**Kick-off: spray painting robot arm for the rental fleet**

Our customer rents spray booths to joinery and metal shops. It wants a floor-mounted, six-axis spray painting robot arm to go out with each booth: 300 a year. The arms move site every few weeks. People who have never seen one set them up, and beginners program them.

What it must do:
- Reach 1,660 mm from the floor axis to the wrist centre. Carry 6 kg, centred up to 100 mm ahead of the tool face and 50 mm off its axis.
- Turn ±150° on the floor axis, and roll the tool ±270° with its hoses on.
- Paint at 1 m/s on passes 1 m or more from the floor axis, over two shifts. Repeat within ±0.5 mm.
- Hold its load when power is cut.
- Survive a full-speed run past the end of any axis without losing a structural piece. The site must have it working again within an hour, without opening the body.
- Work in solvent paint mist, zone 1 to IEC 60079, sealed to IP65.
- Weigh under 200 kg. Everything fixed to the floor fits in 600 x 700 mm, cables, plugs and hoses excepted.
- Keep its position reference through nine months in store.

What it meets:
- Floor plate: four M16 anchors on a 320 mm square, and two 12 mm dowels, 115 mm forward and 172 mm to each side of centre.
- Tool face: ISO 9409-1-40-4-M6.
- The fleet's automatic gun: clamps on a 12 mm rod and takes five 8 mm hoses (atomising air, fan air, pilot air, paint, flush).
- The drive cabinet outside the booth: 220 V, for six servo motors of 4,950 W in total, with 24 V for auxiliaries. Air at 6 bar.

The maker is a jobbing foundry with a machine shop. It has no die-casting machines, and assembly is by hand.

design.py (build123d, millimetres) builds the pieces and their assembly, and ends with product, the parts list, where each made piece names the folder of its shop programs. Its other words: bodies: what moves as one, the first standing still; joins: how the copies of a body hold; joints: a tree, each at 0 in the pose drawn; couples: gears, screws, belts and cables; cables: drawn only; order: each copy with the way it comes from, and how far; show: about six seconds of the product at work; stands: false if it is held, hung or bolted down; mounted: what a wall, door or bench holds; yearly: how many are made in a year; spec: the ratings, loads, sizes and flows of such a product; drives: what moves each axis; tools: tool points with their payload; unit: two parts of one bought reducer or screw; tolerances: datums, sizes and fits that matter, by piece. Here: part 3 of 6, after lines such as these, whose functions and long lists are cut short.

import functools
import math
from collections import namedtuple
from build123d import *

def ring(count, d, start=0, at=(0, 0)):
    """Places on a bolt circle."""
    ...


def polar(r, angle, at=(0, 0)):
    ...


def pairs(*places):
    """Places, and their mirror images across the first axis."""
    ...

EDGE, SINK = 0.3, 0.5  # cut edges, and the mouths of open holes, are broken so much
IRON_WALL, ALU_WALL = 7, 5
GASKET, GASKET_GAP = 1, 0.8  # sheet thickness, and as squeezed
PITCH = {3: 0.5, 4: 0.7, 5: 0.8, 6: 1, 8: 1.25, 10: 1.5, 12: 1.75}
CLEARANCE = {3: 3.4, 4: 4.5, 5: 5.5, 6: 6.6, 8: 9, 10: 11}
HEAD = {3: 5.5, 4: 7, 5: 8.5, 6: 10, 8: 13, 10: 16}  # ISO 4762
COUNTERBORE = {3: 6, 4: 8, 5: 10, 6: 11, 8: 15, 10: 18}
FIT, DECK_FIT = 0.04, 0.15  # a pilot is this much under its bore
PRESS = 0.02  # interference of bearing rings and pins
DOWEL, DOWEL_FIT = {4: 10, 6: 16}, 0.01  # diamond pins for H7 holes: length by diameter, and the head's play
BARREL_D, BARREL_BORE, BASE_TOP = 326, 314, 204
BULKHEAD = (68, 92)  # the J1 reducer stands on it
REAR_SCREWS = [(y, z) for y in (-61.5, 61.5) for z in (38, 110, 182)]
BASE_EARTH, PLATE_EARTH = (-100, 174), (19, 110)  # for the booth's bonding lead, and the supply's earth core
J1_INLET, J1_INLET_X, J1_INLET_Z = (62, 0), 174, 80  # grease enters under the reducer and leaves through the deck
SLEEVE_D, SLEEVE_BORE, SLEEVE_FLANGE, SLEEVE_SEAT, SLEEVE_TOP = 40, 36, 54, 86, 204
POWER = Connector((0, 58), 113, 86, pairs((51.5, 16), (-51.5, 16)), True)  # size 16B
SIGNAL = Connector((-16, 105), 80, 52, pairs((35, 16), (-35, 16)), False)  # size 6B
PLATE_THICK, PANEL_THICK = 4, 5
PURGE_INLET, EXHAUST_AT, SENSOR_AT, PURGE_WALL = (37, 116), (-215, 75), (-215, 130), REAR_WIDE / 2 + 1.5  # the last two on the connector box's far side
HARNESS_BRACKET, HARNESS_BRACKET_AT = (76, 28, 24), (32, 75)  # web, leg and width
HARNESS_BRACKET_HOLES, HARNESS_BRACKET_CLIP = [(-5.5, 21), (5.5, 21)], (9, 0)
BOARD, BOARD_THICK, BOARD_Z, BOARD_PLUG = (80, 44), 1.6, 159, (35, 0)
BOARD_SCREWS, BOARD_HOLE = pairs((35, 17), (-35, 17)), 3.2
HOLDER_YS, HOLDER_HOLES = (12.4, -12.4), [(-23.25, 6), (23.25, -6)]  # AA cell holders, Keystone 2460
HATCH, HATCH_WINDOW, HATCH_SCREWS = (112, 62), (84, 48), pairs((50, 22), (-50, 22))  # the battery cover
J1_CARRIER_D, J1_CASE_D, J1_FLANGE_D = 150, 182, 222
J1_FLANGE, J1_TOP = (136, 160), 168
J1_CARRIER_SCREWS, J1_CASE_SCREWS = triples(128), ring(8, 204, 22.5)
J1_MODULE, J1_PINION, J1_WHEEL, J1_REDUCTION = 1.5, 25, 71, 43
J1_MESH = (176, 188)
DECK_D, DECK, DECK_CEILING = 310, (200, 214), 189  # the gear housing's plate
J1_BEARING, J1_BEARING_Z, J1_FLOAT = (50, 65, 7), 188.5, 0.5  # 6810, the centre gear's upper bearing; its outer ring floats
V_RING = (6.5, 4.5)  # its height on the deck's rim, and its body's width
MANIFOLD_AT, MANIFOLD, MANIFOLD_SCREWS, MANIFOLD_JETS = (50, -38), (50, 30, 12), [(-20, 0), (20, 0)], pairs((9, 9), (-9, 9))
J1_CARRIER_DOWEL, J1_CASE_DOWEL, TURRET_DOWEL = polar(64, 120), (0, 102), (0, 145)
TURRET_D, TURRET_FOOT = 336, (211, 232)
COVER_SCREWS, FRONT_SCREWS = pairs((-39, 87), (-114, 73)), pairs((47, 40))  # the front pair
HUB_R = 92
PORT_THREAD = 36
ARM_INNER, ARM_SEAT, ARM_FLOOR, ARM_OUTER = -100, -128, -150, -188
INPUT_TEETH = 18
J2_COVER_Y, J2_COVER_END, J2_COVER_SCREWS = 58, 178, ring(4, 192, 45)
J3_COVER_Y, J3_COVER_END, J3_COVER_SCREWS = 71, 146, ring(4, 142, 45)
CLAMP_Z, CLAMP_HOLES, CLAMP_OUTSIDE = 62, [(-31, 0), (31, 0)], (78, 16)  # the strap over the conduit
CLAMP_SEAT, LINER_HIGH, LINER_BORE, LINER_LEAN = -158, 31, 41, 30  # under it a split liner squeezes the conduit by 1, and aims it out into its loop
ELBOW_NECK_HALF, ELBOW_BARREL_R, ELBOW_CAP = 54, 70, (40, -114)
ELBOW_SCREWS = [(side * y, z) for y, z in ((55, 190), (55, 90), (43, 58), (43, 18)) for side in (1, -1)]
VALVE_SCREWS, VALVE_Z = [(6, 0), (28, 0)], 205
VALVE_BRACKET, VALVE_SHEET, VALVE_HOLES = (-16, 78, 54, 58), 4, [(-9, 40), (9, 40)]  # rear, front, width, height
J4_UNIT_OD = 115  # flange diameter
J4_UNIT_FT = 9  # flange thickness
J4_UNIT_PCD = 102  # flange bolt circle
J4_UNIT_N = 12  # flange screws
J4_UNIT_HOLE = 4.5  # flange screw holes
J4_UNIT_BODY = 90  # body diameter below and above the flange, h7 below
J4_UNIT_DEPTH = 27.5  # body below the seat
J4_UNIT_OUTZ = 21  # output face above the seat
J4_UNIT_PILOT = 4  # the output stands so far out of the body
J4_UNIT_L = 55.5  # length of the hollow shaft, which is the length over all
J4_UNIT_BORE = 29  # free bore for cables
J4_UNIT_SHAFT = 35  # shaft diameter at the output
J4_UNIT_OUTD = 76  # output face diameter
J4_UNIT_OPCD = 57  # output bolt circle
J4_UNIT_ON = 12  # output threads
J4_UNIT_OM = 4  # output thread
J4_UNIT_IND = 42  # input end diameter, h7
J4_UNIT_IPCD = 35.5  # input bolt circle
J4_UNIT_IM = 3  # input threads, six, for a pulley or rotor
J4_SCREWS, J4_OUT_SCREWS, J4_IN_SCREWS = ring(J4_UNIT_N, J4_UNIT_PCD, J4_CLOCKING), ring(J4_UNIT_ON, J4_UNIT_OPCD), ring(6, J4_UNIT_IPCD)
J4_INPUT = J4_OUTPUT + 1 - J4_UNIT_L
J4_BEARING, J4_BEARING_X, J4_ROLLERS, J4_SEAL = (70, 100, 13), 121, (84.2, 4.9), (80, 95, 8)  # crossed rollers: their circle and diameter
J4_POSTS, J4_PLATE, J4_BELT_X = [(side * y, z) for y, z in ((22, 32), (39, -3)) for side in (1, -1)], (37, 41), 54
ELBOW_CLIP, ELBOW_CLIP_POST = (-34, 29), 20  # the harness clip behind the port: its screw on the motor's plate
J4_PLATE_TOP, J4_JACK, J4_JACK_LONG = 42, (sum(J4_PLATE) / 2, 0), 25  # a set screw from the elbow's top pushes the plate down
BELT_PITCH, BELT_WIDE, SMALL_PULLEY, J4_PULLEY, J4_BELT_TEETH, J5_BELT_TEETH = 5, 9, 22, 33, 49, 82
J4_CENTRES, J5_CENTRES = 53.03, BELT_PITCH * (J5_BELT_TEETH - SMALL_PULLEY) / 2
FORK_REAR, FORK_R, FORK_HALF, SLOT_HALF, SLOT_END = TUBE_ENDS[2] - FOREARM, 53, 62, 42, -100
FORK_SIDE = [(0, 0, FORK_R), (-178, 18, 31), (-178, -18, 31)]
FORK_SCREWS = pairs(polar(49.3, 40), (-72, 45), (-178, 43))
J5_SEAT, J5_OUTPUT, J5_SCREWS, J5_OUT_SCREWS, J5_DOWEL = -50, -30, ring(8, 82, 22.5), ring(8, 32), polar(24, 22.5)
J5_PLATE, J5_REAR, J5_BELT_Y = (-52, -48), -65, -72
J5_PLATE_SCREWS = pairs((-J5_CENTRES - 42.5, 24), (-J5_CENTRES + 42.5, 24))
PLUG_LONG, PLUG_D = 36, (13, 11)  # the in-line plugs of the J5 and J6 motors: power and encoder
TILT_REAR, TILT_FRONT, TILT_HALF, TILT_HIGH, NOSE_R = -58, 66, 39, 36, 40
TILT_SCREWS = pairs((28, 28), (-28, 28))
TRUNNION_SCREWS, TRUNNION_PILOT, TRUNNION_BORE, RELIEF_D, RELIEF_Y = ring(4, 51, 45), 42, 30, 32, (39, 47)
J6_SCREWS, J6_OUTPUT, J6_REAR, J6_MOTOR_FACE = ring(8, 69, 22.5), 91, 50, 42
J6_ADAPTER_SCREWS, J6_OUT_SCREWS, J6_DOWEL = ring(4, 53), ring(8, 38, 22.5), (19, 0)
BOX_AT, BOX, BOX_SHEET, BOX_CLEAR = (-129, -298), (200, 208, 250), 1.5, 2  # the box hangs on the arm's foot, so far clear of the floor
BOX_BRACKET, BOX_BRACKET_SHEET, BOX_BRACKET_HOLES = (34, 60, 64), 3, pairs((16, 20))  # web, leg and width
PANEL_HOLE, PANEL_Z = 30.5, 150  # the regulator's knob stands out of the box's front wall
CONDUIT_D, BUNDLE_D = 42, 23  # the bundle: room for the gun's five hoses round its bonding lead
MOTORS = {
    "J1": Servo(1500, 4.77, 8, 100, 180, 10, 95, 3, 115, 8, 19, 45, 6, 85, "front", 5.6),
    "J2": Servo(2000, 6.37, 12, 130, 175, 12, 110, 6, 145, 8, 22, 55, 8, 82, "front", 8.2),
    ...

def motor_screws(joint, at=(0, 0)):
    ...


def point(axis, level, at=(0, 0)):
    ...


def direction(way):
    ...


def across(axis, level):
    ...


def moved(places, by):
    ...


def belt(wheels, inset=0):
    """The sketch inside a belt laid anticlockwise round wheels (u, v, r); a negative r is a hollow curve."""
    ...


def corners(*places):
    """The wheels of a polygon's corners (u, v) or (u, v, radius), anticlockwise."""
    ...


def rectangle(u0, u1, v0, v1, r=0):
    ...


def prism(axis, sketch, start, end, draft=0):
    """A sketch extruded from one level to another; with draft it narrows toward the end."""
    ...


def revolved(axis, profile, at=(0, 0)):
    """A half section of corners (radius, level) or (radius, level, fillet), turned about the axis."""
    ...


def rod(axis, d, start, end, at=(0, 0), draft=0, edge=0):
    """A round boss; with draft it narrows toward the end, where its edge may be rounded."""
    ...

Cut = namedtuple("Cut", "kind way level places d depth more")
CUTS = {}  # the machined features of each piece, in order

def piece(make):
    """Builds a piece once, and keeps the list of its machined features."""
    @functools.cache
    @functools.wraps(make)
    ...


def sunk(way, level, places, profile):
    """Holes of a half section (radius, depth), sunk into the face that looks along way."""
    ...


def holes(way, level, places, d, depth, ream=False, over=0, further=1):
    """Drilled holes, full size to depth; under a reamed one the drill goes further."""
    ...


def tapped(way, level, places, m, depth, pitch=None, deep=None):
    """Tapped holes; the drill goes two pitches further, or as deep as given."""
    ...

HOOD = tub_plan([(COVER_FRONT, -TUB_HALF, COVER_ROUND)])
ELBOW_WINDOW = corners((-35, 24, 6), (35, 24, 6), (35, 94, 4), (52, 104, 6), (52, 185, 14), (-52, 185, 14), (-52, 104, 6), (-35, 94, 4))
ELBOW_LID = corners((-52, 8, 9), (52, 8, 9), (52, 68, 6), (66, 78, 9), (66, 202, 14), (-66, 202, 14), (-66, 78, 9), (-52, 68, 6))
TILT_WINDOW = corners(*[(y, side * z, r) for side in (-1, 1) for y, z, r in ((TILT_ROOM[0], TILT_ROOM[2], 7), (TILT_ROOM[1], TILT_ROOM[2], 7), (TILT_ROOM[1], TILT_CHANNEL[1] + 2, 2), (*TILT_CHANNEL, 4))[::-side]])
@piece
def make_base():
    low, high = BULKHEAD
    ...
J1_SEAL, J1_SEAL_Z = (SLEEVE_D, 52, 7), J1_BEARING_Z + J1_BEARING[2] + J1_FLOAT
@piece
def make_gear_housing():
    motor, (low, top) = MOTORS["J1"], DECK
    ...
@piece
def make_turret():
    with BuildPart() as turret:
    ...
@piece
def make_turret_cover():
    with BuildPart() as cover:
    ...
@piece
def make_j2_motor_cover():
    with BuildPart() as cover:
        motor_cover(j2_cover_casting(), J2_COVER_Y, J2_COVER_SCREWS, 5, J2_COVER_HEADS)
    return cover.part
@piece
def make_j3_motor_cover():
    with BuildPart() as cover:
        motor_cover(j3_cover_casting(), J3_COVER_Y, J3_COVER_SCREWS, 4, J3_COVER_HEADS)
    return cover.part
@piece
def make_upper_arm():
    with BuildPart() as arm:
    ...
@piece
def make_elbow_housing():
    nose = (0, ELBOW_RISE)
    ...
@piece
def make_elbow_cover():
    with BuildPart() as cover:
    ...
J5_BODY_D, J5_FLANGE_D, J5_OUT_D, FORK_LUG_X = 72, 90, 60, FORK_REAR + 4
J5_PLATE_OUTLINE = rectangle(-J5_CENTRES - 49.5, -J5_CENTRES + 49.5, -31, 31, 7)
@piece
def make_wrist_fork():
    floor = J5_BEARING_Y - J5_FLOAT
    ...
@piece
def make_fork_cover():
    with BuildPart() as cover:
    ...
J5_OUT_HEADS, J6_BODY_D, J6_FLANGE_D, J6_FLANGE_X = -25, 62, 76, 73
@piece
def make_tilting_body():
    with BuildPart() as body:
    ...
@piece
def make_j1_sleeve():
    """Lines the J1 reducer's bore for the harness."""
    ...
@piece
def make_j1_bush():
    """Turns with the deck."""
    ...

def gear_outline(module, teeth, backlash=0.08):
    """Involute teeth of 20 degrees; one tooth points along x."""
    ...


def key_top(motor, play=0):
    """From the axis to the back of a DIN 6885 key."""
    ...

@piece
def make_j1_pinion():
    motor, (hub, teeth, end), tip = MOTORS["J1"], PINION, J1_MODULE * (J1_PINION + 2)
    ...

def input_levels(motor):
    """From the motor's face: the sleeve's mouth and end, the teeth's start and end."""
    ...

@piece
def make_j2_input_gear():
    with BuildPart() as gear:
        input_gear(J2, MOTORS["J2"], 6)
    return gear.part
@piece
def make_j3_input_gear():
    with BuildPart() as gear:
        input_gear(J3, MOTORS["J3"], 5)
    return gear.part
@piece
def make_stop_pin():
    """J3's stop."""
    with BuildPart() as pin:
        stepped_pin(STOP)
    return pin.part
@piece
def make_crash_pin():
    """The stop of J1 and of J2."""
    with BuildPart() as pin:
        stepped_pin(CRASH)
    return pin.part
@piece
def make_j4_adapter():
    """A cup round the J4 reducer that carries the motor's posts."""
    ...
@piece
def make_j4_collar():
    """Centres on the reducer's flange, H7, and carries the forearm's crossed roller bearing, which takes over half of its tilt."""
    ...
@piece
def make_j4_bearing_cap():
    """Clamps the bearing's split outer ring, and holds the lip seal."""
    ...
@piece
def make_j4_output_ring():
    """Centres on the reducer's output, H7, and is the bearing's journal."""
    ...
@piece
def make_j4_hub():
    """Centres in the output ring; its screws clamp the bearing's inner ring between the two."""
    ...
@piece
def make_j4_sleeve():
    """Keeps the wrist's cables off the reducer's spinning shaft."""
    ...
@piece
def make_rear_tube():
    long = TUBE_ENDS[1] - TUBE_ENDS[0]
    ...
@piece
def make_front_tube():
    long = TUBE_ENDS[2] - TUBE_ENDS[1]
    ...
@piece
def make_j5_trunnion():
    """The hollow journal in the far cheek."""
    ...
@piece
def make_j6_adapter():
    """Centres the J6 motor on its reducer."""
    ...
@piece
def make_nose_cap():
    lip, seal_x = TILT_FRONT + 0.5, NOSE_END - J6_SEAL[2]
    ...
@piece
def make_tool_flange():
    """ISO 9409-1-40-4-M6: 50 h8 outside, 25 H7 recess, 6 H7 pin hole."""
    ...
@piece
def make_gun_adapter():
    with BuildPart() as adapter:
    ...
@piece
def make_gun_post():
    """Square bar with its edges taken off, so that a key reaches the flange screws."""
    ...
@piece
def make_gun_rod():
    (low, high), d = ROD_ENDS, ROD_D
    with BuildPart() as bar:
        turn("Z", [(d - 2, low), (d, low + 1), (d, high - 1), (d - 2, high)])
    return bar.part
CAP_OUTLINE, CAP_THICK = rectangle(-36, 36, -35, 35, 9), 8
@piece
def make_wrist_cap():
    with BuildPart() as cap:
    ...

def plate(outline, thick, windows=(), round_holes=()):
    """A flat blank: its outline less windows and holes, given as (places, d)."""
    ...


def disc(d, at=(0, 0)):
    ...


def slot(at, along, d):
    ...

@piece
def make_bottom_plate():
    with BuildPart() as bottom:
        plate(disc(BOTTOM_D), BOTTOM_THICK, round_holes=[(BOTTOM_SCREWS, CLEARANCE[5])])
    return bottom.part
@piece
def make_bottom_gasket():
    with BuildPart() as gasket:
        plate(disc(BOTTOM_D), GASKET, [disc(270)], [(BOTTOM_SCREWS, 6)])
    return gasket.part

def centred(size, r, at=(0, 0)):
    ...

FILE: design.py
REAR_OUTLINE = rectangle(-68, 68, 29, 191, 8)


@piece
def make_connector_plate():
    windows = [*[centred((row.window, 35), 2, row.at) for row in (POWER, SIGNAL)], centred(HATCH_WINDOW, 2, (0, BOARD_Z))]
    threads = [PLATE_EARTH, *moved(POWER.screws, POWER.at), *moved(SIGNAL.screws, SIGNAL.at), *moved(HARNESS_BRACKET_HOLES, HARNESS_BRACKET_AT), *moved(HATCH_SCREWS, (0, BOARD_Z))]
    with BuildPart() as panel:
        plate(belt(REAR_OUTLINE), PANEL_THICK, windows, [(REAR_SCREWS, CLEARANCE[5])])
        tapped("+Z", PANEL_THICK, threads, 4, PANEL_THICK + 1.5)
        tapped("+Z", PANEL_THICK, [PURGE_INLET], 12, PANEL_THICK + 2, pitch=1)
    return panel.part


@piece
def make_battery_cover():
    """Carries the battery board, so that the cells come out while the connector plate stays on."""
    with BuildPart() as cover:
        plate(centred(HATCH, 6), PANEL_THICK, round_holes=[(HATCH_SCREWS, CLEARANCE[4])])
        tapped("+Z", PANEL_THICK, BOARD_SCREWS, 3, PANEL_THICK + 1)
    return cover.part


@piece
def make_battery_gasket():
    with BuildPart() as gasket:
        plate(centred(HATCH, 6), GASKET, [centred(HATCH_WINDOW, 2)], [(HATCH_SCREWS, 5)])
    return gasket.part


@piece
def make_connector_gasket():
    with BuildPart() as gasket:
        plate(belt(REAR_OUTLINE), GASKET, [belt(rectangle(-48, 48, 36, 184, 10))], [(REAR_SCREWS, 6)])
    return gasket.part


@piece
def make_turret_gasket():
    with BuildPart() as gasket:
        places = COVER_SCREWS + FRONT_SCREWS
        window = belt(HOOD, IRON_WALL) - [disc(18, at) for at in places]
        plate(belt(HOOD, 0.5) + [disc(14, at) for at in places], GASKET, [window.face()], [(places, 7)])
    return gasket.part


def eared_gasket(outer, inner, ears, m):
    plate((disc(outer) + [disc(m + 10, at) for at in ears]).face(), GASKET, [disc(inner)], [(ears, m + 1)])


@piece
def make_j2_cover_gasket():
    with BuildPart() as gasket:
        eared_gasket(2 * HUB_R, 2 * (HUB_R - IRON_WALL), J2_COVER_SCREWS, 5)
    return gasket.part


@piece
def make_j3_cover_gasket():
    with BuildPart() as gasket:
        eared_gasket(2 * ELBOW_BARREL_R - 4, 122, J3_COVER_SCREWS, 4)
    return gasket.part


@piece
def make_elbow_gasket():
    with BuildPart() as gasket:
        plate(belt(ELBOW_LID, 0.5), GASKET, [belt(ELBOW_WINDOW)], [(ELBOW_SCREWS, 5)])
    return gasket.part


@piece
def make_fork_gasket():
    with BuildPart() as gasket:
        window = belt([(0, 0, 44), (-J5_CENTRES - 44, 25, 7), (-J5_CENTRES - 44, -25, 7)])
        plate(belt(FORK_SIDE), GASKET, [window], [(FORK_SCREWS, 3.4)])
    return gasket.part


@piece
def make_wrist_gasket():
    with BuildPart() as gasket:
        plate(belt(CAP_OUTLINE), GASKET, [belt(TILT_WINDOW)], [(TILT_SCREWS, 3.4)])
    return gasket.part


@piece
def make_conduit_clamp():
    with BuildPart() as clamp:
        plate(centred(CLAMP_OUTSIDE, 3), 3, round_holes=[(CLAMP_HOLES, CLEARANCE[5])])
    return clamp.part


@piece
def make_conduit_liner():
    """One of two like halves, split on z = 0."""
    with BuildPart() as liner:
        plate(centred(CLAMP_OUTSIDE, 3), LINER_HIGH, round_holes=[(CLAMP_HOLES, CLEARANCE[5])])
        add(Rot(-LINER_LEAN, 0, 0) * rod("Y", LINER_BORE, -LINER_BORE, LINER_BORE), mode=Mode.SUBTRACT)
        fillet(liner.edges().filter_by(GeomType.ELLIPSE).filter_by(lambda e: e.bounding_box().size.Z > 1), 1)
    return liner.part


J4_MOTOR_AT, J5_MOTOR_AT = (0, -J4_CENTRES), (-J5_CENTRES, 0)


@piece
def make_j4_tension_plate():
    """Slides on its four slots to tighten the belt, which is led on to the reducer's pulley and watched through the window."""
    outline = corners((-31, -85, 5), (31, -85, 5), (31, -26, 4), (46, -16, 5), (46, 14, 8), (28, J4_PLATE_TOP, 8), (-26, J4_PLATE_TOP, 8), (-41, 33, 7), (-46, 14, 8), (-46, -16, 5), (-31, -26, 4))
    with BuildPart() as tension:
        plate(belt(outline), PLATE_THICK, [(disc(MOTORS["J4"].pilot + 0.3, J4_MOTOR_AT) + disc(62)).face(), *[slot(at, (0, 2), CLEARANCE[4]) for at in J4_POSTS]])
        tapped("+Z", PLATE_THICK, motor_screws("J4", J4_MOTOR_AT), 4, PLATE_THICK + 1.5)
        tapped("+Z", PLATE_THICK, [ELBOW_CLIP], 5, PLATE_THICK + 2)
    return tension.part


@piece
def make_j5_tension_plate():
    with BuildPart() as tension:
        plate(belt(J5_PLATE_OUTLINE), PLATE_THICK, [disc(MOTORS["J5"].pilot + 0.3, J5_MOTOR_AT), *[slot(at, (1.5, 0), CLEARANCE[4]) for at in J5_PLATE_SCREWS]])
        tapped("+Z", PLATE_THICK, motor_screws("J5", J5_MOTOR_AT), 4, PLATE_THICK + 1.5)
    return tension.part


def folded(web, legs, thick, width):
    """A channel across Y: its web lies on z = 0 from x = 0, its legs rise at the ends (0 for none); bend radius one thickness."""
    (first, second), t = legs, thick
    outside = [*([(0, first), (0, 0, 2 * t)] if first else [(0, 0)]), (web, 0, 2 * t), (web, second)]
    inside = [(web - t, second), (web - t, t, t), *([(t, t, t), (t, first)] if first else [(0, t)])]
    CUTS["open"].append(Cut("fold", "+Z", 0, [], thick, width, dict(web=web, legs=legs)))
    add(prism("Y", belt(corners(*outside, *inside)), -width / 2, width / 2))


@piece
def make_valve_bracket():
    rear, front, wide, high = VALVE_BRACKET
    with BuildPart() as bracket:
        folded(front - rear, (high, high), VALVE_SHEET, wide)
        holes("+Z", VALVE_SHEET, moved(VALVE_SCREWS, (-rear, 0)), CLEARANCE[5], VALVE_SHEET)
        holes("-X", 0, VALVE_HOLES, CLEARANCE[4], VALVE_SHEET)
        holes("+X", front - rear, VALVE_HOLES, CLEARANCE[4], VALVE_SHEET)
    return bracket.part


@piece
def make_harness_bracket():
    """Holds a harness clamp: one on the connector plate, so that the harness goes in and out from behind, and one on the fork."""
    web, leg, wide = HARNESS_BRACKET
    with BuildPart() as bracket:
        folded(web, (0, leg), PLATE_THICK, wide)
        holes("+X", web, HARNESS_BRACKET_HOLES, CLEARANCE[4], PLATE_THICK)
        tapped("-Z", 0, [HARNESS_BRACKET_CLIP], 5, PLATE_THICK + 2)
    return bracket.part


BOX_HIGH, LID_GAP, LID_LEG, LID_SCREWS, LID_SCREW_DOWN = BOX[2] - 2 * BOX_SHEET, 1.2, 20, (-60, 60), 12
BOX_OUTLETS, BOX_OUTLET_Z = (74, 104), 50  # from the short side, and above the floor
PURGE_UNIT, PURGE_UNIT_STUDS = (90, 100, 70), pairs((36, 56), (-36, 56))


@piece
def make_box_wall():
    """Half of the purge box's shell: a long side and an end."""
    with BuildPart() as wall:
        folded(BOX[0] - BOX_SHEET, (0, BOX[1]), BOX_SHEET, BOX_HIGH)
        outside = [wall.faces().sort_by(Axis.Z)[0], wall.faces().filter_by(GeomType.CYLINDER).sort_by(SortBy.AREA)[-1], wall.faces().sort_by(Axis.X)[-1]]
        rims = [edge for face in outside for edge in face.edges() if abs(edge.center().Y) > 1]
        chamfer([*rims, outside[-1].edges().sort_by(Axis.Z)[-1]], EDGE)  # the box's rim and welded seams, as they are brushed
        holes("+X", BOX[0] - BOX_SHEET, [(LID_SCREW_DOWN - BOX_SHEET - BOX_HIGH / 2, BOX[1] / 2 + y) for y in LID_SCREWS], CLEARANCE[4], BOX_SHEET)
        holes("+X", BOX[0] - BOX_SHEET, [(BOX_HIGH / 2 - BOX_OUTLET_Z, y) for y in BOX_OUTLETS], 13, BOX_SHEET)  # for grommets
        holes("+X", BOX[0] - BOX_SHEET, [(BOX_SHEET + BOX_HIGH / 2 - PANEL_Z, BOX[1] / 2)], PANEL_HOLE, BOX_SHEET)
    return wall.part


LID = (BOX[0] - 2 * BOX_SHEET, BOX[1] - 2 * (BOX_SHEET + LID_GAP))
LID_EAVES = rectangle(6, LID[0] - 6, -BOX[1] / 2, BOX[1] / 2, 1)  # between its bends the lid reaches over the short walls, and rests on them


@piece
def make_box_lid():
    with BuildPart() as lid:
        folded(LID[0], (LID_LEG, LID_LEG), BOX_SHEET, LID[1])
        add(prism("Z", belt(LID_EAVES), 0, BOX_SHEET))
        holes("+Z", BOX_SHEET, [(LID[0] / 2, 0)], 14.5, BOX_SHEET)
        holes("-X", 0, [(y, LID_SCREW_DOWN) for y in LID_SCREWS], 5.4, BOX_SHEET)
        holes("+X", LID[0], [(y, LID_SCREW_DOWN) for y in LID_SCREWS], 5.4, BOX_SHEET)
    return lid.part


@piece
def make_box_floor():
    """With four holes for the purge controller's studs."""
    with BuildPart() as floor:
        plate(belt(rectangle(-BOX[0] / 2, BOX[0] / 2, -BOX[1] / 2, BOX[1] / 2, 2)), BOX_SHEET, round_holes=[(PURGE_UNIT_STUDS, 4)])
    return floor.part


@piece
def make_box_bracket():
    """Welded to the purge box's near wall, and screwed to the arm's foot."""
    web, leg, wide = BOX_BRACKET
    with BuildPart() as bracket:
        folded(web, (0, leg), BOX_BRACKET_SHEET, wide)
        holes("+Z", BOX_BRACKET_SHEET, BOX_BRACKET_HOLES, CLEARANCE[8], BOX_BRACKET_SHEET)
    return bracket.part


@piece
def make_battery_board():
    """Feeds the six encoders' backup from two lithium cells, which are changed one at a time."""
    with BuildPart() as board:
        plate(belt(rectangle(-BOARD[0] / 2, BOARD[0] / 2, -BOARD[1] / 2, BOARD[1] / 2)), BOARD_THICK, round_holes=[(BOARD_SCREWS, BOARD_HOLE), *[(moved(HOLDER_HOLES, (0, y)), 2.6) for y in HOLDER_YS]])
    return board.part


# ================================================================ Bought parts

def mount(way, level, at=(0, 0), up=None):
    """The place of a part whose z points along way, and its y along up."""
    z = direction(way)
    return Location(Plane(point(way, level, at), x_dir=direction(up).cross(z) if up else across(way, 0).x_dir, z_dir=z))


def clocked(way, level, at):
    """The same on a bolt circle, with the part's x outward."""
    return Location(Plane(point(way, level, at), x_dir=point(way, 0, at), z_dir=direction(way)))


def lay(axis, level):
    """The place of a flat piece whose underside lies at level; across Y it rises toward -y."""
    return Location(across(axis, level))


def thread(way, level, places, m, depth, male=False, pitch=None):
    return [{"male": male, "d": m, "pitch": pitch or PITCH[m], "from": list(point(way, level, at)), "to": list(point(way, level, at) - direction(way) * depth)} for at in places]


def drilled(way, level, places, d, depth):
    add(sunk(way, level, places, [(0, 0), (d / 2, 0), (d / 2, depth), (0, depth)]), mode=Mode.SUBTRACT)


def band(axis, inner, outer, low, high, at=(0, 0)):
    return revolved(axis, [(inner / 2, low), (outer / 2, low), (outer / 2, high), (inner / 2, high)], at)


def polygon(sides, flats, turn=0):
    return belt(corners(*[polar(flats / 2 / math.cos(math.pi / sides), turn + 360 * (k + 0.5) / sides) for k in range(sides)]))


def block(x0, x1, y0, y1, z0, z1, r=0):
    return prism("Z", belt(rectangle(x0, x1, y0, y1, r)), z0, z1)


@functools.cache
def make_screw(m, long):
    """ISO 4762"""
    r, tip = HEAD[m] / 2, min(0.12 * m, 0.6)
    with BuildPart() as screw:
        add(revolved("Z", [(0, -long), (m / 2 - tip, -long), (m / 2, tip - long), (m / 2, 0), (r, 0), (r, 0.9 * m), (0.9 * r, m), (0, m)]))
        add(prism("Z", polygon(6, {3: 2.5, 4: 3, 5: 4, 6: 5, 8: 6, 10: 8}[m]), 0.45 * m, m), mode=Mode.SUBTRACT)
    return screw.part


@functools.cache
def make_set_screw(m, long):
    """ISO 4026"""
    with BuildPart() as screw:
        add(revolved("Z", [(0, -long), (0.38 * m, -long), (m / 2, 0.12 * m - long), (m / 2, 0), (0, 0)]))
        add(prism("Z", polygon(6, m / 2), -min(0.39 * long, 0.6 * m), 0), mode=Mode.SUBTRACT)
    return screw.part


def make_ring(inner, outer, high):
    with BuildPart() as part:
        add(band("Z", inner, outer, 0, high))
    return part.part


def make_standoff(m, flats, long, stud):
    """The stud points down from z = 0."""
    with BuildPart() as post:
        add([prism("Z", polygon(6, flats), 0, long), rod("Z", m, -stud, 0)])
        drilled("+Z", long, [(0, 0)], m, min(2 * m, long - 1))
    return post.part


def make_clinch_nut():
    with BuildPart() as nut:
        add([band("Z", 4, 7.9, 0, 2), band("Z", 4, 5.4, -0.9, 0)])
    return nut.part


def make_clinch_stud():
    """Its head lies flush in the sheet's underside, at z = 0."""
    with BuildPart() as stud:
        add(rod("Z", 4, 0, 12, edge=0.4))
    return stud.part


def make_dowel(d):
    """A round shank and a diamond head, which bears only along y: it clocks a flange and leaves the centring to the pilot."""
    shank, head, long, c = (d + PRESS) / 2, (d - DOWEL_FIT) / 2, DOWEL[d], d / 10
    with BuildPart() as dowel:
        add(revolved("Z", [(0, 0), (shank - c, 0), (shank, c), (shank, long / 2), (head, long / 2), (head, long - c), (head - c, long), (0, long)]))
        with BuildSketch(Plane.XY.offset(long / 2)):
            Circle(d)
            Polygon((d / 3, 0), (0, 0.9 * d), (-d / 3, 0), (0, -0.9 * d), align=None, mode=Mode.SUBTRACT)
        extrude(amount=long / 2, mode=Mode.SUBTRACT)
    return dowel.part


def make_v_ring():
    """Drawn as it sits, stretched from a free bore of 270. Its back lies on z = 0 under the turret's foot."""
    r, (high, wide), gap = (DECK_D - DECK_FIT) / 2 - 0.1, V_RING, TURRET_FOOT[0] - BASE_TOP
    with BuildPart() as seal:
        add(revolved("Z", [(r, 0), (r + high - 1.5, 0), (r + high - 1.5, 1 - wide), (r + 1.5, 0.5 - wide), (r + high, 0.6 - gap), (r + high - 0.5, -gap - 0.2), (r, -wide - 0.3)]))
    return seal.part


def make_o_ring(bore_d, cord=3):
    with BuildPart() as o_ring:
        Torus((bore_d + cord) / 2, cord / 2)
    return o_ring.part


def make_lip_seal(d, outer, w):
    """The air side lies on z = 0."""
    r, h = d / 2, (outer + 0.2 - d) / 2  # the rubber case is 0.2 over its bore
    case = [(0.93, 0), (1, 0.1), (1, 0.9), (0.93, 1), (0.76, 1), (0.72, 0.28)]
    lip = [(0.3, 0.28), (0.36, 0.88), (0.23, 0.95), (0, 0.72), (0.205, 0.28), (0.22, 0)]
    with BuildPart() as seal:
        add(revolved("Z", [*[(r + a * h, b * w) for a, b in case], *[(r + a * w, b * w) for a, b in lip]]))
    return seal.part


def make_bearing_ring(size, outer):
    """The outer ring with its seals and its balls, which are drawn as one ring, or the inner ring with its raceway."""
    (d, big, w), step = size, (size[1] - size[0]) / 7
    with BuildPart() as race:
        if outer:
            add([band("Z", big - 2 * step, big, 0, w), band("Z", d + 2 * step + 0.2, big - 2 * step, 0.6, w - 0.6)])
        else:
            add(band("Z", d, d + 2 * step, 0, w))
        with Locations((0, 0, w / 2)):
            Torus((d + big) / 4, 1.1 * step + (0 if outer else 0.05), mode=Mode.ADD if outer else Mode.SUBTRACT)
    return race.part


def make_crossed_roller_ring(outer):
    """The split outer ring with its V track, or the inner ring, on which the row of rollers is drawn as one ridge."""
    (d, big, w), p, h = J4_BEARING, J4_ROLLERS[0] / 2, J4_ROLLERS[1] * 0.707
    back, edge, track = (big / 2, p + 0.25, p + 0.25) if outer else (d / 2, p - 0.25, p)
    c, row = math.copysign(0.05 * w, back - p), [(edge, w / 2 + h), (track, w / 2 + h), (track + h, w / 2), (track, w / 2 - h), (edge, w / 2 - h)]
    with BuildPart() as race:
        add(revolved("Z", [(edge, 0), (back - c, 0), (back, abs(c)), (back, w - abs(c)), (back - c, w), (edge, w), *(row[1:-1] if outer else row)]))
    return race.part


# ---- Servo motors: the flange's face on z = 0, the shaft along +z, the key toward +x, the plugs toward +y ----
LEADS = {"J1": 10, "J2": 10, "J3": 7.5, "J4": 6.5, "J5": 6.5, "J6": 6.5}  # shielded ETFE robot cable: four cores of 1.5, 0.75 or 0.35 mm2, and a pair for the brake
ENCODER_LEAD, PURGE_FEED, PURGE_TUBE = 5, 6, 4


def motor_sizes(joint):
    """Half the body's width, and where brake and encoder begin behind the face."""
    motor = MOTORS[joint]
    return min(motor.frame / 2, motor.circle / 2 - HEAD[motor.m] / 2 - 1), round(0.6 * motor.long), round(0.82 * motor.long)


def power_mouth(joint):
    motor, (half, _, _), d = MOTORS[joint], motor_sizes(joint), LEADS[joint]
    if motor.mouth == "side":
        return (0, half + 3.5, -motor.plug), (0, 1, 0)
    return (-half / 6, half + d / 2 + 1, -motor.plug), (0, 0, 1 if motor.mouth == "front" else -1)


def encoder_mouth(joint):
    half, _, encoder = motor_sizes(joint)
    return (half / 5 + 2, half + ENCODER_LEAD / 2 + 0.5, -encoder - 1), (0, 0, 1)


def make_stator(joint):
    motor, (half, brake, _), d = MOTORS[joint], motor_sizes(joint), LEADS[joint]
    (x, _, z), (_, _, way) = power_mouth(joint)
    with BuildPart() as stator:
        add(prism("Z", belt(rectangle(-motor.frame / 2, motor.frame / 2, -motor.frame / 2, motor.frame / 2)) & disc(motor.circle + 2 * motor.m + 4), -motor.flange, 0))
        add([prism("Z", polygon(8, 2 * half), -brake, -motor.flange), rod("Z", motor.pilot - FIT, 0, motor.pilot_high)])
        add(block(x - d / 2 - 1.5, x + d / 2 + 1.5, half - 1, half + (d + 2 if way else 3.5), *sorted((z - 2.4 * d * way, z) if way else (z - 5, z + 5))))
        add([rod("Z", half + 1, -brake + 6, -motor.flange - 6), rod("Z", motor.shaft + 5.4, -brake, motor.pilot_high)], mode=Mode.SUBTRACT)
        drilled("+Z", 0, motor_screws(joint), CLEARANCE[motor.m], motor.flange)
    return stator.part


SHAFT_THREAD = {"J1": 6, "J2": 6, "J3": 5}


def parallel_key(motor, low, high):
    """DIN 6885, h9 in a hub's JS9 keyway: it seats on both flanks, so that a reversing drive has no play, and has its room over its back."""
    return block(0, key_top(motor), -motor.key / 2, motor.key / 2, low, high)


def make_rotor(joint):
    motor, (half, brake, encoder) = MOTORS[joint], motor_sizes(joint)
    shoulder = motor.pilot_high + (1 if joint == "J1" else 0)
    with BuildPart() as rotor:
        add([rod("Z", motor.shaft + 5, -encoder - 6, shoulder), rod("Z", half, -brake + 7, -motor.flange - 7), rod("Z", motor.shaft, shoulder, motor.shaft_long)])
        add(parallel_key(motor, motor.pilot_high + 4, motor.shaft_long - 4))
        if joint in SHAFT_THREAD:
            drilled("+Z", motor.shaft_long, [(0, 0)], SHAFT_THREAD[joint], 18)
    return rotor.part


def make_brake(joint):
    motor, (half, brake, encoder) = MOTORS[joint], motor_sizes(joint)
    with BuildPart() as case:
        add(rod("Z", 2 * half - 1, -brake, -encoder, edge=2))
        drilled("+Z", -brake, [(0, 0)], motor.shaft + 5.4, encoder - brake)
    return case.part


def make_encoder(joint):
    motor, (*_, encoder), ((x, y, z), _) = MOTORS[joint], motor_sizes(joint), encoder_mouth(joint)
    with BuildPart() as cap:
        add([rod("Z", 0.62 * motor.frame, -encoder, -motor.long, edge=3), block(x - 3.5, x + 3.5, 0, y + 3, z - 7, z)])
        drilled("+Z", -encoder, [(0, 0)], motor.shaft + 5.4, 7)
    return cap.part


# ---- Cycloidal reducers; their discs, cranks and main bearings are undrawn ----
GAP = 0.6  # on the diameter, between a unit's parts
J1_CARRIER_TOP, J1_CARRIER_HEADS, J1_O_RING = J1_TOP - 2, J1_TOP - 22, J1_FLANGE[1] + 4
O_RING_GROOVE = (2.4, 4)  # depth and width for a 3 mm cord


def o_ring_groove(axis, d, level):
    add(band(axis, d - 2 * O_RING_GROOVE[0], d + 2, level - O_RING_GROOVE[1] / 2, level + O_RING_GROOVE[1] / 2), mode=Mode.SUBTRACT)


def make_j1_case():
    with BuildPart() as case:
        add([band("Z", J1_CARRIER_D + GAP, J1_CASE_D - FIT, BULKHEAD[1] + 10, J1_TOP), band("Z", 170, J1_FLANGE_D, *J1_FLANGE)])
        o_ring_groove("Z", J1_CASE_D, J1_O_RING)
        drilled("+Z", J1_TOP, [(0, 0)], 162, J1_TOP - J1_CARRIER_TOP)
        drilled("+Z", J1_FLANGE[1], J1_CASE_SCREWS, 8, 20)
        drilled("+Z", J1_FLANGE[1], [J1_CASE_DOWEL], 6, DOWEL[6] / 2)
    return case.part


def make_j1_carrier():
    with BuildPart() as carrier:
        add(band("Z", SLEEVE_D + 3, J1_CARRIER_D - FIT, BULKHEAD[1], J1_CARRIER_TOP))
        drilled("+Z", J1_CARRIER_TOP, [(0, 0)], 72 + GAP, 30)  # the centre gear comes loose, and drops in with its lower bearing
        drilled("+Z", J1_CARRIER_TOP, J1_CARRIER_SCREWS, COUNTERBORE[10], J1_CARRIER_TOP - J1_CARRIER_HEADS)
        drilled("+Z", J1_CARRIER_TOP, J1_CARRIER_SCREWS, CLEARANCE[10], 80)
        drilled("+Z", J1_CARRIER_TOP, [J1_INLET], 8, 80)
        drilled("-Z", BULKHEAD[1], [J1_CARRIER_DOWEL], 6, DOWEL[6] / 2)
    return carrier.part


def make_j1_centre_gear():
    with BuildPart() as gear:
        add(rod("Z", 72, J1_CARRIER_TOP - 29.8, J1_CARRIER_TOP - 18.2))  # its bearing
        add([rod("Z", 60, J1_CARRIER_TOP - 20, J1_MESH[0] + 1), prism("Z", gear_outline(J1_MODULE, J1_WHEEL).rotate(Axis.Z, 180 / J1_WHEEL), J1_MESH[0] + 0.5, J1_MESH[1] - 0.5)])
        add([rod("Z", J1_BEARING[0] + 4, J1_MESH[0] + 1, J1_BEARING_Z), rod("Z", J1_BEARING[0] + PRESS, J1_BEARING_Z, J1_BEARING_Z + J1_BEARING[2], edge=0.5)])  # the upper bearing's shoulder and journal
        drilled("+Z", J1_SEAL_Z, [(0, 0)], SLEEVE_D + 3, 70)
    return gear.part


def make_cycloid_case(joint):
    with BuildPart() as case:
        add([band("Y", joint.carrier_d + GAP, joint.case_d - FIT, ARM_SEAT + 6, joint.rear), band("Y", joint.carrier_d + 8, joint.flange_d, joint.seat - joint.flange, joint.seat)])
        o_ring_groove("Y", joint.case_d, joint.seat + 6)
        drilled("+Y", joint.seat, joint.case_screws, CLEARANCE[joint.case_m], joint.flange)
    return case.part


def make_cycloid_carrier(joint, motor):
    with BuildPart() as carrier:
        add(rod("Y", joint.carrier_d - FIT, ARM_SEAT, joint.rear))
        drilled("+Y", joint.rear, [(0, 0)], joint.seal[0] + 5 + GAP, joint.rear - joint.motor_face + input_levels(motor)[3] + 9)
        drilled("-Y", ARM_SEAT, [(0, 0)], 16, joint.rear - ARM_SEAT)  # grease passes here to the hub's plug
        drilled("-Y", ARM_SEAT, joint.out_screws, joint.out_m, 22)
        drilled("-Y", ARM_SEAT, [joint.dowel], 6, DOWEL[6] / 2)
    return carrier.part


def make_cycloid_input(joint, motor):
    _, _, teeth, end = input_levels(motor)
    with BuildPart() as stage:
        add(rod("Z", joint.seal[0] + 5, teeth + 1, end))
        add(prism("Z", gear_outline(joint.module, INPUT_TEETH, -0.1).scale(1.008), teeth, end + 1), mode=Mode.SUBTRACT)
    return stage.part


# ---- Strain wave units, each with its crossed roller bearing ----

def make_j4_unit_housing():
    up = (Align.CENTER, Align.CENTER, Align.MIN)
    with BuildPart() as case:
        with Locations((0, 0, -J4_UNIT_DEPTH)):
            Cylinder(J4_UNIT_BODY / 2, J4_UNIT_DEPTH + J4_UNIT_OUTZ - J4_UNIT_PILOT, align=up)
        chamfer(case.edges().filter_by(GeomType.CIRCLE), 0.8)
        Cylinder(J4_UNIT_OD / 2, J4_UNIT_FT, align=up)
        with Locations((0, 0, J4_UNIT_FT)):
            with PolarLocations(J4_UNIT_PCD / 2, J4_UNIT_N):
                Hole(J4_UNIT_HOLE / 2, J4_UNIT_FT)
        with BuildSketch(Plane.XY.offset(0.2 * J4_UNIT_DEPTH - J4_UNIT_DEPTH)):  # joint of the input cover
            Circle(J4_UNIT_BODY / 2 + 1)
            Circle(J4_UNIT_BODY / 2 - 0.4, mode=Mode.SUBTRACT)
        extrude(amount=0.5, mode=Mode.SUBTRACT)
        with Locations((0, 0, -J4_UNIT_DEPTH)):
            with PolarLocations(0.43 * J4_UNIT_BODY, 6, start_angle=30):  # sunk screws of the cover
                Cylinder(0.035 * J4_UNIT_BODY, 4, mode=Mode.SUBTRACT)
        with Locations((0, 0, 2)):  # the output turns in here, on its rollers
            Cylinder(J4_UNIT_OUTD / 2 + 0.45, J4_UNIT_OUTZ, align=up, mode=Mode.SUBTRACT)
        Hole(J4_UNIT_SHAFT / 2 + 0.45)
    return case.part

def make_j4_unit_output():
    with BuildPart() as disc:
        with Locations((0, 0, 2.3)):
            Cylinder(J4_UNIT_OUTD / 2, J4_UNIT_OUTZ - 2.3, align=(Align.CENTER, Align.CENTER, Align.MIN))
        chamfer(disc.edges().filter_by(GeomType.CIRCLE), 0.5)
        with Locations((0, 0, J4_UNIT_OUTZ)):
            with PolarLocations(J4_UNIT_OPCD / 2, J4_UNIT_ON):
                Hole(J4_UNIT_OM / 2, 1.5 * J4_UNIT_OM)
            Cylinder(J4_UNIT_SHAFT / 2 + 2.5, 2, mode=Mode.SUBTRACT)  # seat of the shaft's seal
        Hole(J4_UNIT_SHAFT / 2 + 0.45)
    return disc.part


def make_j4_unit_input_shaft():
    low, up = J4_UNIT_OUTZ + 1 - J4_UNIT_L, (Align.CENTER, Align.CENTER, Align.MIN)
    with BuildPart() as shaft:
        with Locations((0, 0, low)):
            Cylinder(J4_UNIT_SHAFT / 2, J4_UNIT_L, align=up)
            Cylinder(J4_UNIT_IND / 2, -J4_UNIT_DEPTH - 0.4 - low, align=up)
        with Locations((0, 0, low)):
            with PolarLocations(J4_UNIT_IPCD / 2, 6):
                Cylinder(J4_UNIT_IM / 2, 9, mode=Mode.SUBTRACT)
        Hole(J4_UNIT_BORE / 2)
        chamfer(shaft.faces().sort_by(Axis.Z)[-1].edges(), 0.5)
    return shaft.part


J5_FLANGE_Y = J5_SEAT - 7


def make_j5_housing():
    with BuildPart() as case:
        add([band("Y", 20 + GAP, J5_FLANGE_D, J5_FLANGE_Y, J5_SEAT), band("Y", 20 + GAP, J5_BODY_D - FIT, J5_REAR, -SLOT_HALF)])
        drilled("+Y", -SLOT_HALF, [(0, 0)], J5_OUT_D + GAP, 8)
        drilled("+Y", J5_SEAT, J5_SCREWS, CLEARANCE[3], 7)
    return case.part


def make_j5_output():
    with BuildPart() as output:
        add(rod("Y", J5_OUT_D - FIT, J5_SEAT + 0.3, J5_OUTPUT))
        drilled("-Y", J5_SEAT, [(0, 0)], 20 + GAP, 6)
        drilled("+Y", J5_OUTPUT, J5_OUT_SCREWS, 4, 10)
        drilled("+Y", J5_OUTPUT, [J5_DOWEL], 4, DOWEL[4] / 2)
    return output.part


def make_j5_input():
    """Placed like the J5 motor, with a shaft and key of the same size."""
    motor, back = MOTORS["J5"], J5_PLATE[1] - J5_REAR
    with BuildPart() as shaft:
        add([rod("Z", 20, J5_PLATE[1] - J5_SEAT - 5.7, back), rod("Z", motor.shaft, back, motor.shaft_long), parallel_key(motor, back + 2, motor.shaft_long - 2)])
    return shaft.part


def make_j6_housing():
    with BuildPart() as case:
        add([band("X", 38, J6_BODY_D - FIT, J6_REAR, TILT_FRONT), band("X", 38, J6_FLANGE_D, TILT_FRONT, J6_FLANGE_X), band("X", 38, 56 - FIT, J6_FLANGE_X, J6_OUTPUT - 3)])
        drilled("+X", J6_OUTPUT, [(0, 0)], 48 + GAP, 21)
        drilled("+X", J6_FLANGE_X, J6_SCREWS, CLEARANCE[3], 7)
        drilled("-X", J6_REAR, J6_ADAPTER_SCREWS, 3, 7)
    return case.part


def make_j6_output():
    with BuildPart() as output:
        add([rod("X", 48, J6_OUTPUT - 20.7, J6_OUTPUT), rod("X", 20 - FIT, J6_OUTPUT, J6_OUTPUT + 3)])
        drilled("+X", J6_OUTPUT, J6_OUT_SCREWS, 3, 9)
        drilled("+X", J6_OUTPUT, [J6_DOWEL], 4, DOWEL[4] / 2)
    return output.part


WAVE_HUB_D, WAVE_HUB = 21, (11, 18)
WAVE_SCREW_AT, WAVE_SCREW_LONG = (0, sum(WAVE_HUB) / 2), 5


def make_wave_generator():
    """Slides on to the motor's keyed shaft until that bottoms; a set screw in its hub bears on the key."""
    motor, (back, front) = MOTORS["J6"], WAVE_HUB
    with BuildPart() as wave:
        add([rod("Z", WAVE_HUB_D, back, front), rod("Z", 38 - GAP, front, J6_OUTPUT - 21 - J6_MOTOR_FACE)])
        add([rod("Z", motor.shaft, back, motor.shaft_long), block(0, key_top(motor, 0.2), -motor.key / 2, motor.key / 2, back, motor.shaft_long), rod("X", 3, 0, WAVE_HUB_D, WAVE_SCREW_AT)], mode=Mode.SUBTRACT)
    return wave.part


# ---- HTD 5M belts and pulleys: the belt's middle on z = 0 ----
PULLEY_HALF, PITCH_LINE = 6, 0.57


def pitch_r(teeth):
    return teeth * BELT_PITCH / (2 * math.pi)


def toothed_wheel(teeth, flanged=False):
    """Only the motors' pulleys have flanges: a slack belt slides on to a reducer's from the side."""
    r = pitch_r(teeth) - PITCH_LINE
    grooves = [belt([(*polar(r - 0.65, angle), 1.52), (*polar(r + 2, angle), 1.8)]) for angle in (90 + 360 * k / teeth for k in range(teeth))]
    add([prism("Z", (disc(2 * r) - grooves).face(), 1 - PULLEY_HALF, PULLEY_HALF - 1), *[rod("Z", 2 * r + 5, side * (PULLEY_HALF - 1), side * PULLEY_HALF) for side in (1, -1) if flanged]])


def make_small_pulley(flanged):
    motor = MOTORS["J5"]
    with BuildPart() as pulley:
        toothed_wheel(SMALL_PULLEY, flanged)
        add([rod("Z", motor.shaft, -7, 7), block(0, key_top(motor, 0.2), -motor.key / 2, motor.key / 2, -7, 7), rod("X", 4, 0, 25)], mode=Mode.SUBTRACT)
    return pulley.part


def make_j4_pulley():
    face = J4_INPUT - J4_BELT_X
    with BuildPart() as pulley:
        toothed_wheel(J4_PULLEY)
        add(rod("Z", 46.5, PULLEY_HALF - 1, face + 3))
        add([rod("Z", 30, -7, 12), rod("Z", 42, face, 12), rod("Z", 42.4, -7, 2)], mode=Mode.SUBTRACT)
        drilled("+Z", face, J4_IN_SCREWS, CLEARANCE[3], 8)
    return pulley.part


def make_belt(teeth, driven, centres):
    """The motor's pulley turns about the origin, the driven one lies along +y."""
    r1, r2 = pitch_r(SMALL_PULLEY), pitch_r(driven)
    lean = math.asin((r2 - r1) / centres)
    arc, run = r1 * (math.pi / 2 - lean), centres * math.cos(lean)

    def on(s, h):
        """The point s along the pitch line from behind the motor's pulley, h outside it."""
        side, s = (1, s) if s <= teeth * BELT_PITCH / 2 else (-1, teeth * BELT_PITCH - s)
        angle = min(s, arc) / r1 + max(s - arc - run, 0) / r2
        along = min(max((s - arc) / run, 0), 1)
        r = r1 + (r2 - r1) * along + h
        return side * r * math.sin(angle), centres * along - r * math.cos(angle)

    tooth = [(-1.55, 0), (-0.75, 1.8), (0.75, 1.8), (1.55, 0)]
    inside = [on((k * BELT_PITCH + u) % (teeth * BELT_PITCH), -PITCH_LINE - depth) for k in range(teeth) for u, depth in tooth]
    with BuildPart() as loop:
        add(prism("Z", Face(belt([(0, 0, r1 + 1.2), (0, centres, r2 + 1.2)]).outer_wire(), [Wire.make_polygon(inside)]), -BELT_WIDE / 2, BELT_WIDE / 2))
    return loop.part


# ---- Fittings, connectors, valves and gun ----
FITTING_BEND, FITTING_RISE, FITTING_LEG, FITTING_BORE = 28, 5, 20, 30


def fitting_socket(angle):
    return Pos(0, FITTING_BEND, FITTING_RISE) * Rot(-angle, 0, 0) * Pos(0, -FITTING_BEND, 0)


def make_conduit_fitting(angle):
    """Its thread points down from z = 0, its socket is bent toward +y."""
    socket = revolved("Z", [(FITTING_BORE / 2, 0), (23.5, 0), (23.5, FITTING_LEG), (CONDUIT_D / 2 + 0.2, FITTING_LEG), (CONDUIT_D / 2 + 0.2, 4), (FITTING_BORE / 2, 4)])
    with BuildPart() as fitting:
        add([band("Z", FITTING_BORE, PORT_THREAD, -13, 0), band("Z", FITTING_BORE, 48, 0, FITTING_RISE)])
        if angle:
            add(Solid.revolve(Pos(0, 0, FITTING_RISE) * (disc(43) - disc(FITTING_BORE)).face(), angle, Axis((0, FITTING_BEND, FITTING_RISE), (-1, 0, 0))))
        add(fitting_socket(angle) * socket)
    return fitting.part


def make_p_clip(d):
    """Its screw stands on the origin; the harness runs along y."""
    x = -d / 2 - 9
    with BuildPart() as clip:
        add([band("Y", d, d + 4, -6, 6, (x, d / 2 + 2)), block(x, 7, -6, 6, 0, 2, 1)])
        drilled("+Z", 2, [(0, 0)], 5.3, 2)
    return clip.part


def make_lead_plug(k):
    """A keyed plug, locked in its socket, about the origin; the lead is drawn through it along z"""
    d, half = PLUG_D[k], PLUG_LONG / 2
    with BuildPart() as pair:
        add(rod("Z", d - 1.5, -half, half))
        chamfer(pair.edges().filter_by(GeomType.CIRCLE), 1.5)
        add([rod("Z", d, -9, -0.2), rod("Z", d, 0.2, 5)])
        drilled("+Z", half, [(0, 0)], (LEADS["J6"], ENCODER_LEAD)[k], PLUG_LONG)
    return pair.part


def make_connector(row):
    """A bulkhead housing with its gaskets, insert and latches; the hood belongs to the cabinet's cable. The panel's face is z = 0."""
    half = row.window / 2
    with BuildPart() as connector:
        add([block(-row.flange / 2, row.flange / 2, -21.5, 21.5, 0, 4, 3), block(-half - 3.5, half + 3.5, -21, 21, 4, 27, 5), block(2 - half, half - 2, -16, 16, -14, 0, 2)])
        add([block(1 - half, half - 1, -17, 17, 20, 27, 3)], mode=Mode.SUBTRACT)
        insert = corners((9 - half, -14), (half - 9, -14), (half - 9, 9), (half - 14, 14), (9 - half, 14))  # keyed by one corner
        add(prism("Z", belt(insert), 20, 36))
        if row.pins:
            add(block(11 - half, half - 14, -12, 12, 24, 36, 2), mode=Mode.SUBTRACT)
        add([block(side * (half + 4) - 4, side * (half + 4) + 4, -10, 10, 12, 38, 2) for side in (1, -1)])
        drilled("+Z", 4, row.screws, CLEARANCE[4], 4)
    return connector.part


def make_push_in_fitting():
    """An 8 mm tube outside, the purge feed inside."""
    with BuildPart() as fitting:
        add([prism("Z", polygon(6, 14), 0, 7), rod("Z", 13, 7, 20), rod("Z", 12, -16, 0)])
        add([rod("Z", 4, -16, 6), rod("Z", 8.1, 6, 20), rod("Z", PURGE_FEED + 0.1, -16, -4)], mode=Mode.SUBTRACT)
    return fitting.part


def make_bulkhead_fitting():
    with BuildPart() as fitting:
        add([prism("Z", polygon(6, 17), 0, 7), rod("Z", 14, -16, 0), rod("Z", 13, 7, 24, edge=1.5)])
        add([rod("Z", 6, -16, 24), rod("Z", 8.1, 10, 24), rod("Z", 8.1, -16, -4)], mode=Mode.SUBTRACT)
    return fitting.part


def make_nut(m, flats, high):
    with BuildPart() as nut:
        add(prism("Z", polygon(6, flats), 0, high))
        drilled("+Z", high, [(0, 0)], m, high)
    return nut.part


REGULATOR_PORTS = (32, -21)  # each side of its axis, and behind the wall


def make_purge_regulator():
    """Its neck stands through a wall, whose inside is z = 0; its knob sets the air and shuts it off. Air enters from -x and leaves along +x."""
    reach, z = REGULATOR_PORTS
    with BuildPart() as regulator:
        add([block(-20, 20, -20, 20, -42, 0, 4), rod("Z", 30, 0, 10), rod("Z", 26, 10, 36, edge=3), rod("X", 13, -reach, reach, (0, z))])
        add([rod("X", 8.1, side * (reach - 12), side * reach, (0, z)) for side in (1, -1)], mode=Mode.SUBTRACT)
    return regulator.part


def make_breather():
    """Its thread points down from z = 0; its sintered filter is undrawn"""
    with BuildPart() as breather:
        add([rod("Z", 12, -10, 0), prism("Z", polygon(6, 17), 0, 8)])
        add(rod("Z", 7, -10, 8), mode=Mode.SUBTRACT)
    return breather.part


def make_purge_controller():
    """Stands on its flange. Air enters on top and leaves behind, beside the sensors' gland; the cabinet's cable leaves in front."""
    (long, wide, high), y = PURGE_UNIT, BOX[1] / 2 - BOX_OUTLETS[0]
    with BuildPart() as controller:
        add([prism("Z", centred((long, wide + 24), 4), 0, 3), prism("Z", centred((long, wide), 6), 3, high), rod("Z", 13, high, high + 12)])
        add([rod("X", 14, 0, side * (long / 2 + 10), (v, BOX_OUTLET_Z)) for side, v in ((-1, y), (-1, 0), (1, -y))])
        drilled("+Z", 3, PURGE_UNIT_STUDS, CLEARANCE[4], 3)
    return controller.part


def make_purge_manifold():
    """The feed enters in the middle; each of the four ports round it holds a 0.8 mm jet."""
    high = MANIFOLD[2]
    with BuildPart() as manifold:
        add([prism("Z", centred(MANIFOLD, 3), 0, high), rod("Z", 11, high, high + 8), *[rod("Z", 9, high, high + 8, at) for at in MANIFOLD_JETS]])
        drilled("+Z", high + 8, [(0, 0)], PURGE_FEED + 0.1, 12)
        drilled("+Z", high + 8, MANIFOLD_JETS, PURGE_TUBE + 0.1, 12)
        drilled("+Z", high, MANIFOLD_SCREWS, CLEARANCE[4], high)
    return manifold.part


EXHAUST_LONG, SENSOR_LONG = 52, 44


def make_exhaust_valve():
    """Its thread points down from z = 0; the flow switch's lead leaves along -x."""
    with BuildPart() as valve:
        add([rod("Z", 20, -10, 0), prism("Z", polygon(6, 30), 0, 8), rod("Z", 34, 8, EXHAUST_LONG, edge=3), rod("X", 10, 0, -24, (0, 30))])
        add(rod("Z", 14, -10, EXHAUST_LONG), mode=Mode.SUBTRACT)
    return valve.part


def make_pressure_switch():
    """Its thread points down from z = 0; its lead leaves along -x."""
    with BuildPart() as switch:
        add([rod("Z", 10, -10, 0), prism("Z", polygon(6, 19), 0, 8), rod("Z", 32, 8, SENSOR_LONG, edge=3), rod("X", 10, 0, -24, (0, 30))])
        add(rod("Z", 4, -10, 8), mode=Mode.SUBTRACT)
    return switch.part


IN_TRUNNION = [(4, 0), (-4, -6), (-5, 4), (3, 9)]  # J6's power lead, its encoder lead, the purge tube and the air's way back


def make_strain_relief():
    """Slit, and pushed in after the leads and their plugs have passed the trunnion; it keeps J5's twist off the motor."""
    with BuildPart() as insert:
        add(rod("Y", RELIEF_D, *RELIEF_Y))
        add([rod("Y", d, *RELIEF_Y, at) for d, at in zip((LEADS["J6"], ENCODER_LEAD, PURGE_TUBE, 6), IN_TRUNNION)], mode=Mode.SUBTRACT)
    return insert.part


TERMINAL_THICK, SERRATED = 1.6, {4: (4.3, 8, 0.5), 8: (8.4, 15, 0.8)}  # DIN 6798 A: its teeth bite through the paint


def make_ring_terminal():
    """The wire leaves along +x."""
    with BuildPart() as terminal:
        add([prism("Z", belt([(0, 0, 4), (7, 0, 2)]), 0, TERMINAL_THICK), rod("X", 4.2, 7, 14, (0, 2.2))])
        add([rod("Z", 4.3, 0, TERMINAL_THICK), rod("X", 2.6, 9.5, 14, (0, 2.2))], mode=Mode.SUBTRACT)
    return terminal.part


def make_grommet(bore_d, hole=13):
    r, groove, lip = bore_d / 2, hole / 2, hole / 2 + 1.5
    with BuildPart() as grommet:
        add(revolved("Z", [(r, -2), (lip, -2), (lip, 0), (groove, 0), (groove, BOX_SHEET), (lip, BOX_SHEET), (lip, BOX_SHEET + 2), (r, BOX_SHEET + 2)]))
    return grommet.part


VALVE_PORTS = (19, 32, 45)  # air in, air out, the coil's plug


def make_solenoid_valve():
    """Its back lies on x = 0."""
    with BuildPart() as valve:
        add([block(0, 18, -17, 17, 12, 52, 2), block(1, 21, -15, 15, 52, 56, 2), *[rod("Y", 11, -17, -27, (9, z)) for z in VALVE_PORTS]])
        drilled("-X", 0, VALVE_HOLES, 4, 8)
    return valve.part


def make_paint_regulator():
    """Its back lies on x = 0, its body toward -x."""
    with BuildPart() as regulator:
        add([block(-26, 0, -16, 16, 30, 50, 2), *[rod("Y", 13, 0, side * 36, (-30, 38)) for side in (1, -1)]])
        add(revolved("Z", [(0, 26), (20, 26, 3), (20, 50), (27, 50), (27, 64, 2), (23, 66), (22, 88, 10), (12, 101, 5), (0, 102)], (-30, 0)))
        drilled("+X", 0, VALVE_HOLES, 4, 8)
    return regulator.part


GUN_PORTS, GUN_PORT_X, NOZZLE, GUN_EARTH = ring(5, 23.6, 234), -38, 76, (-14, 0)
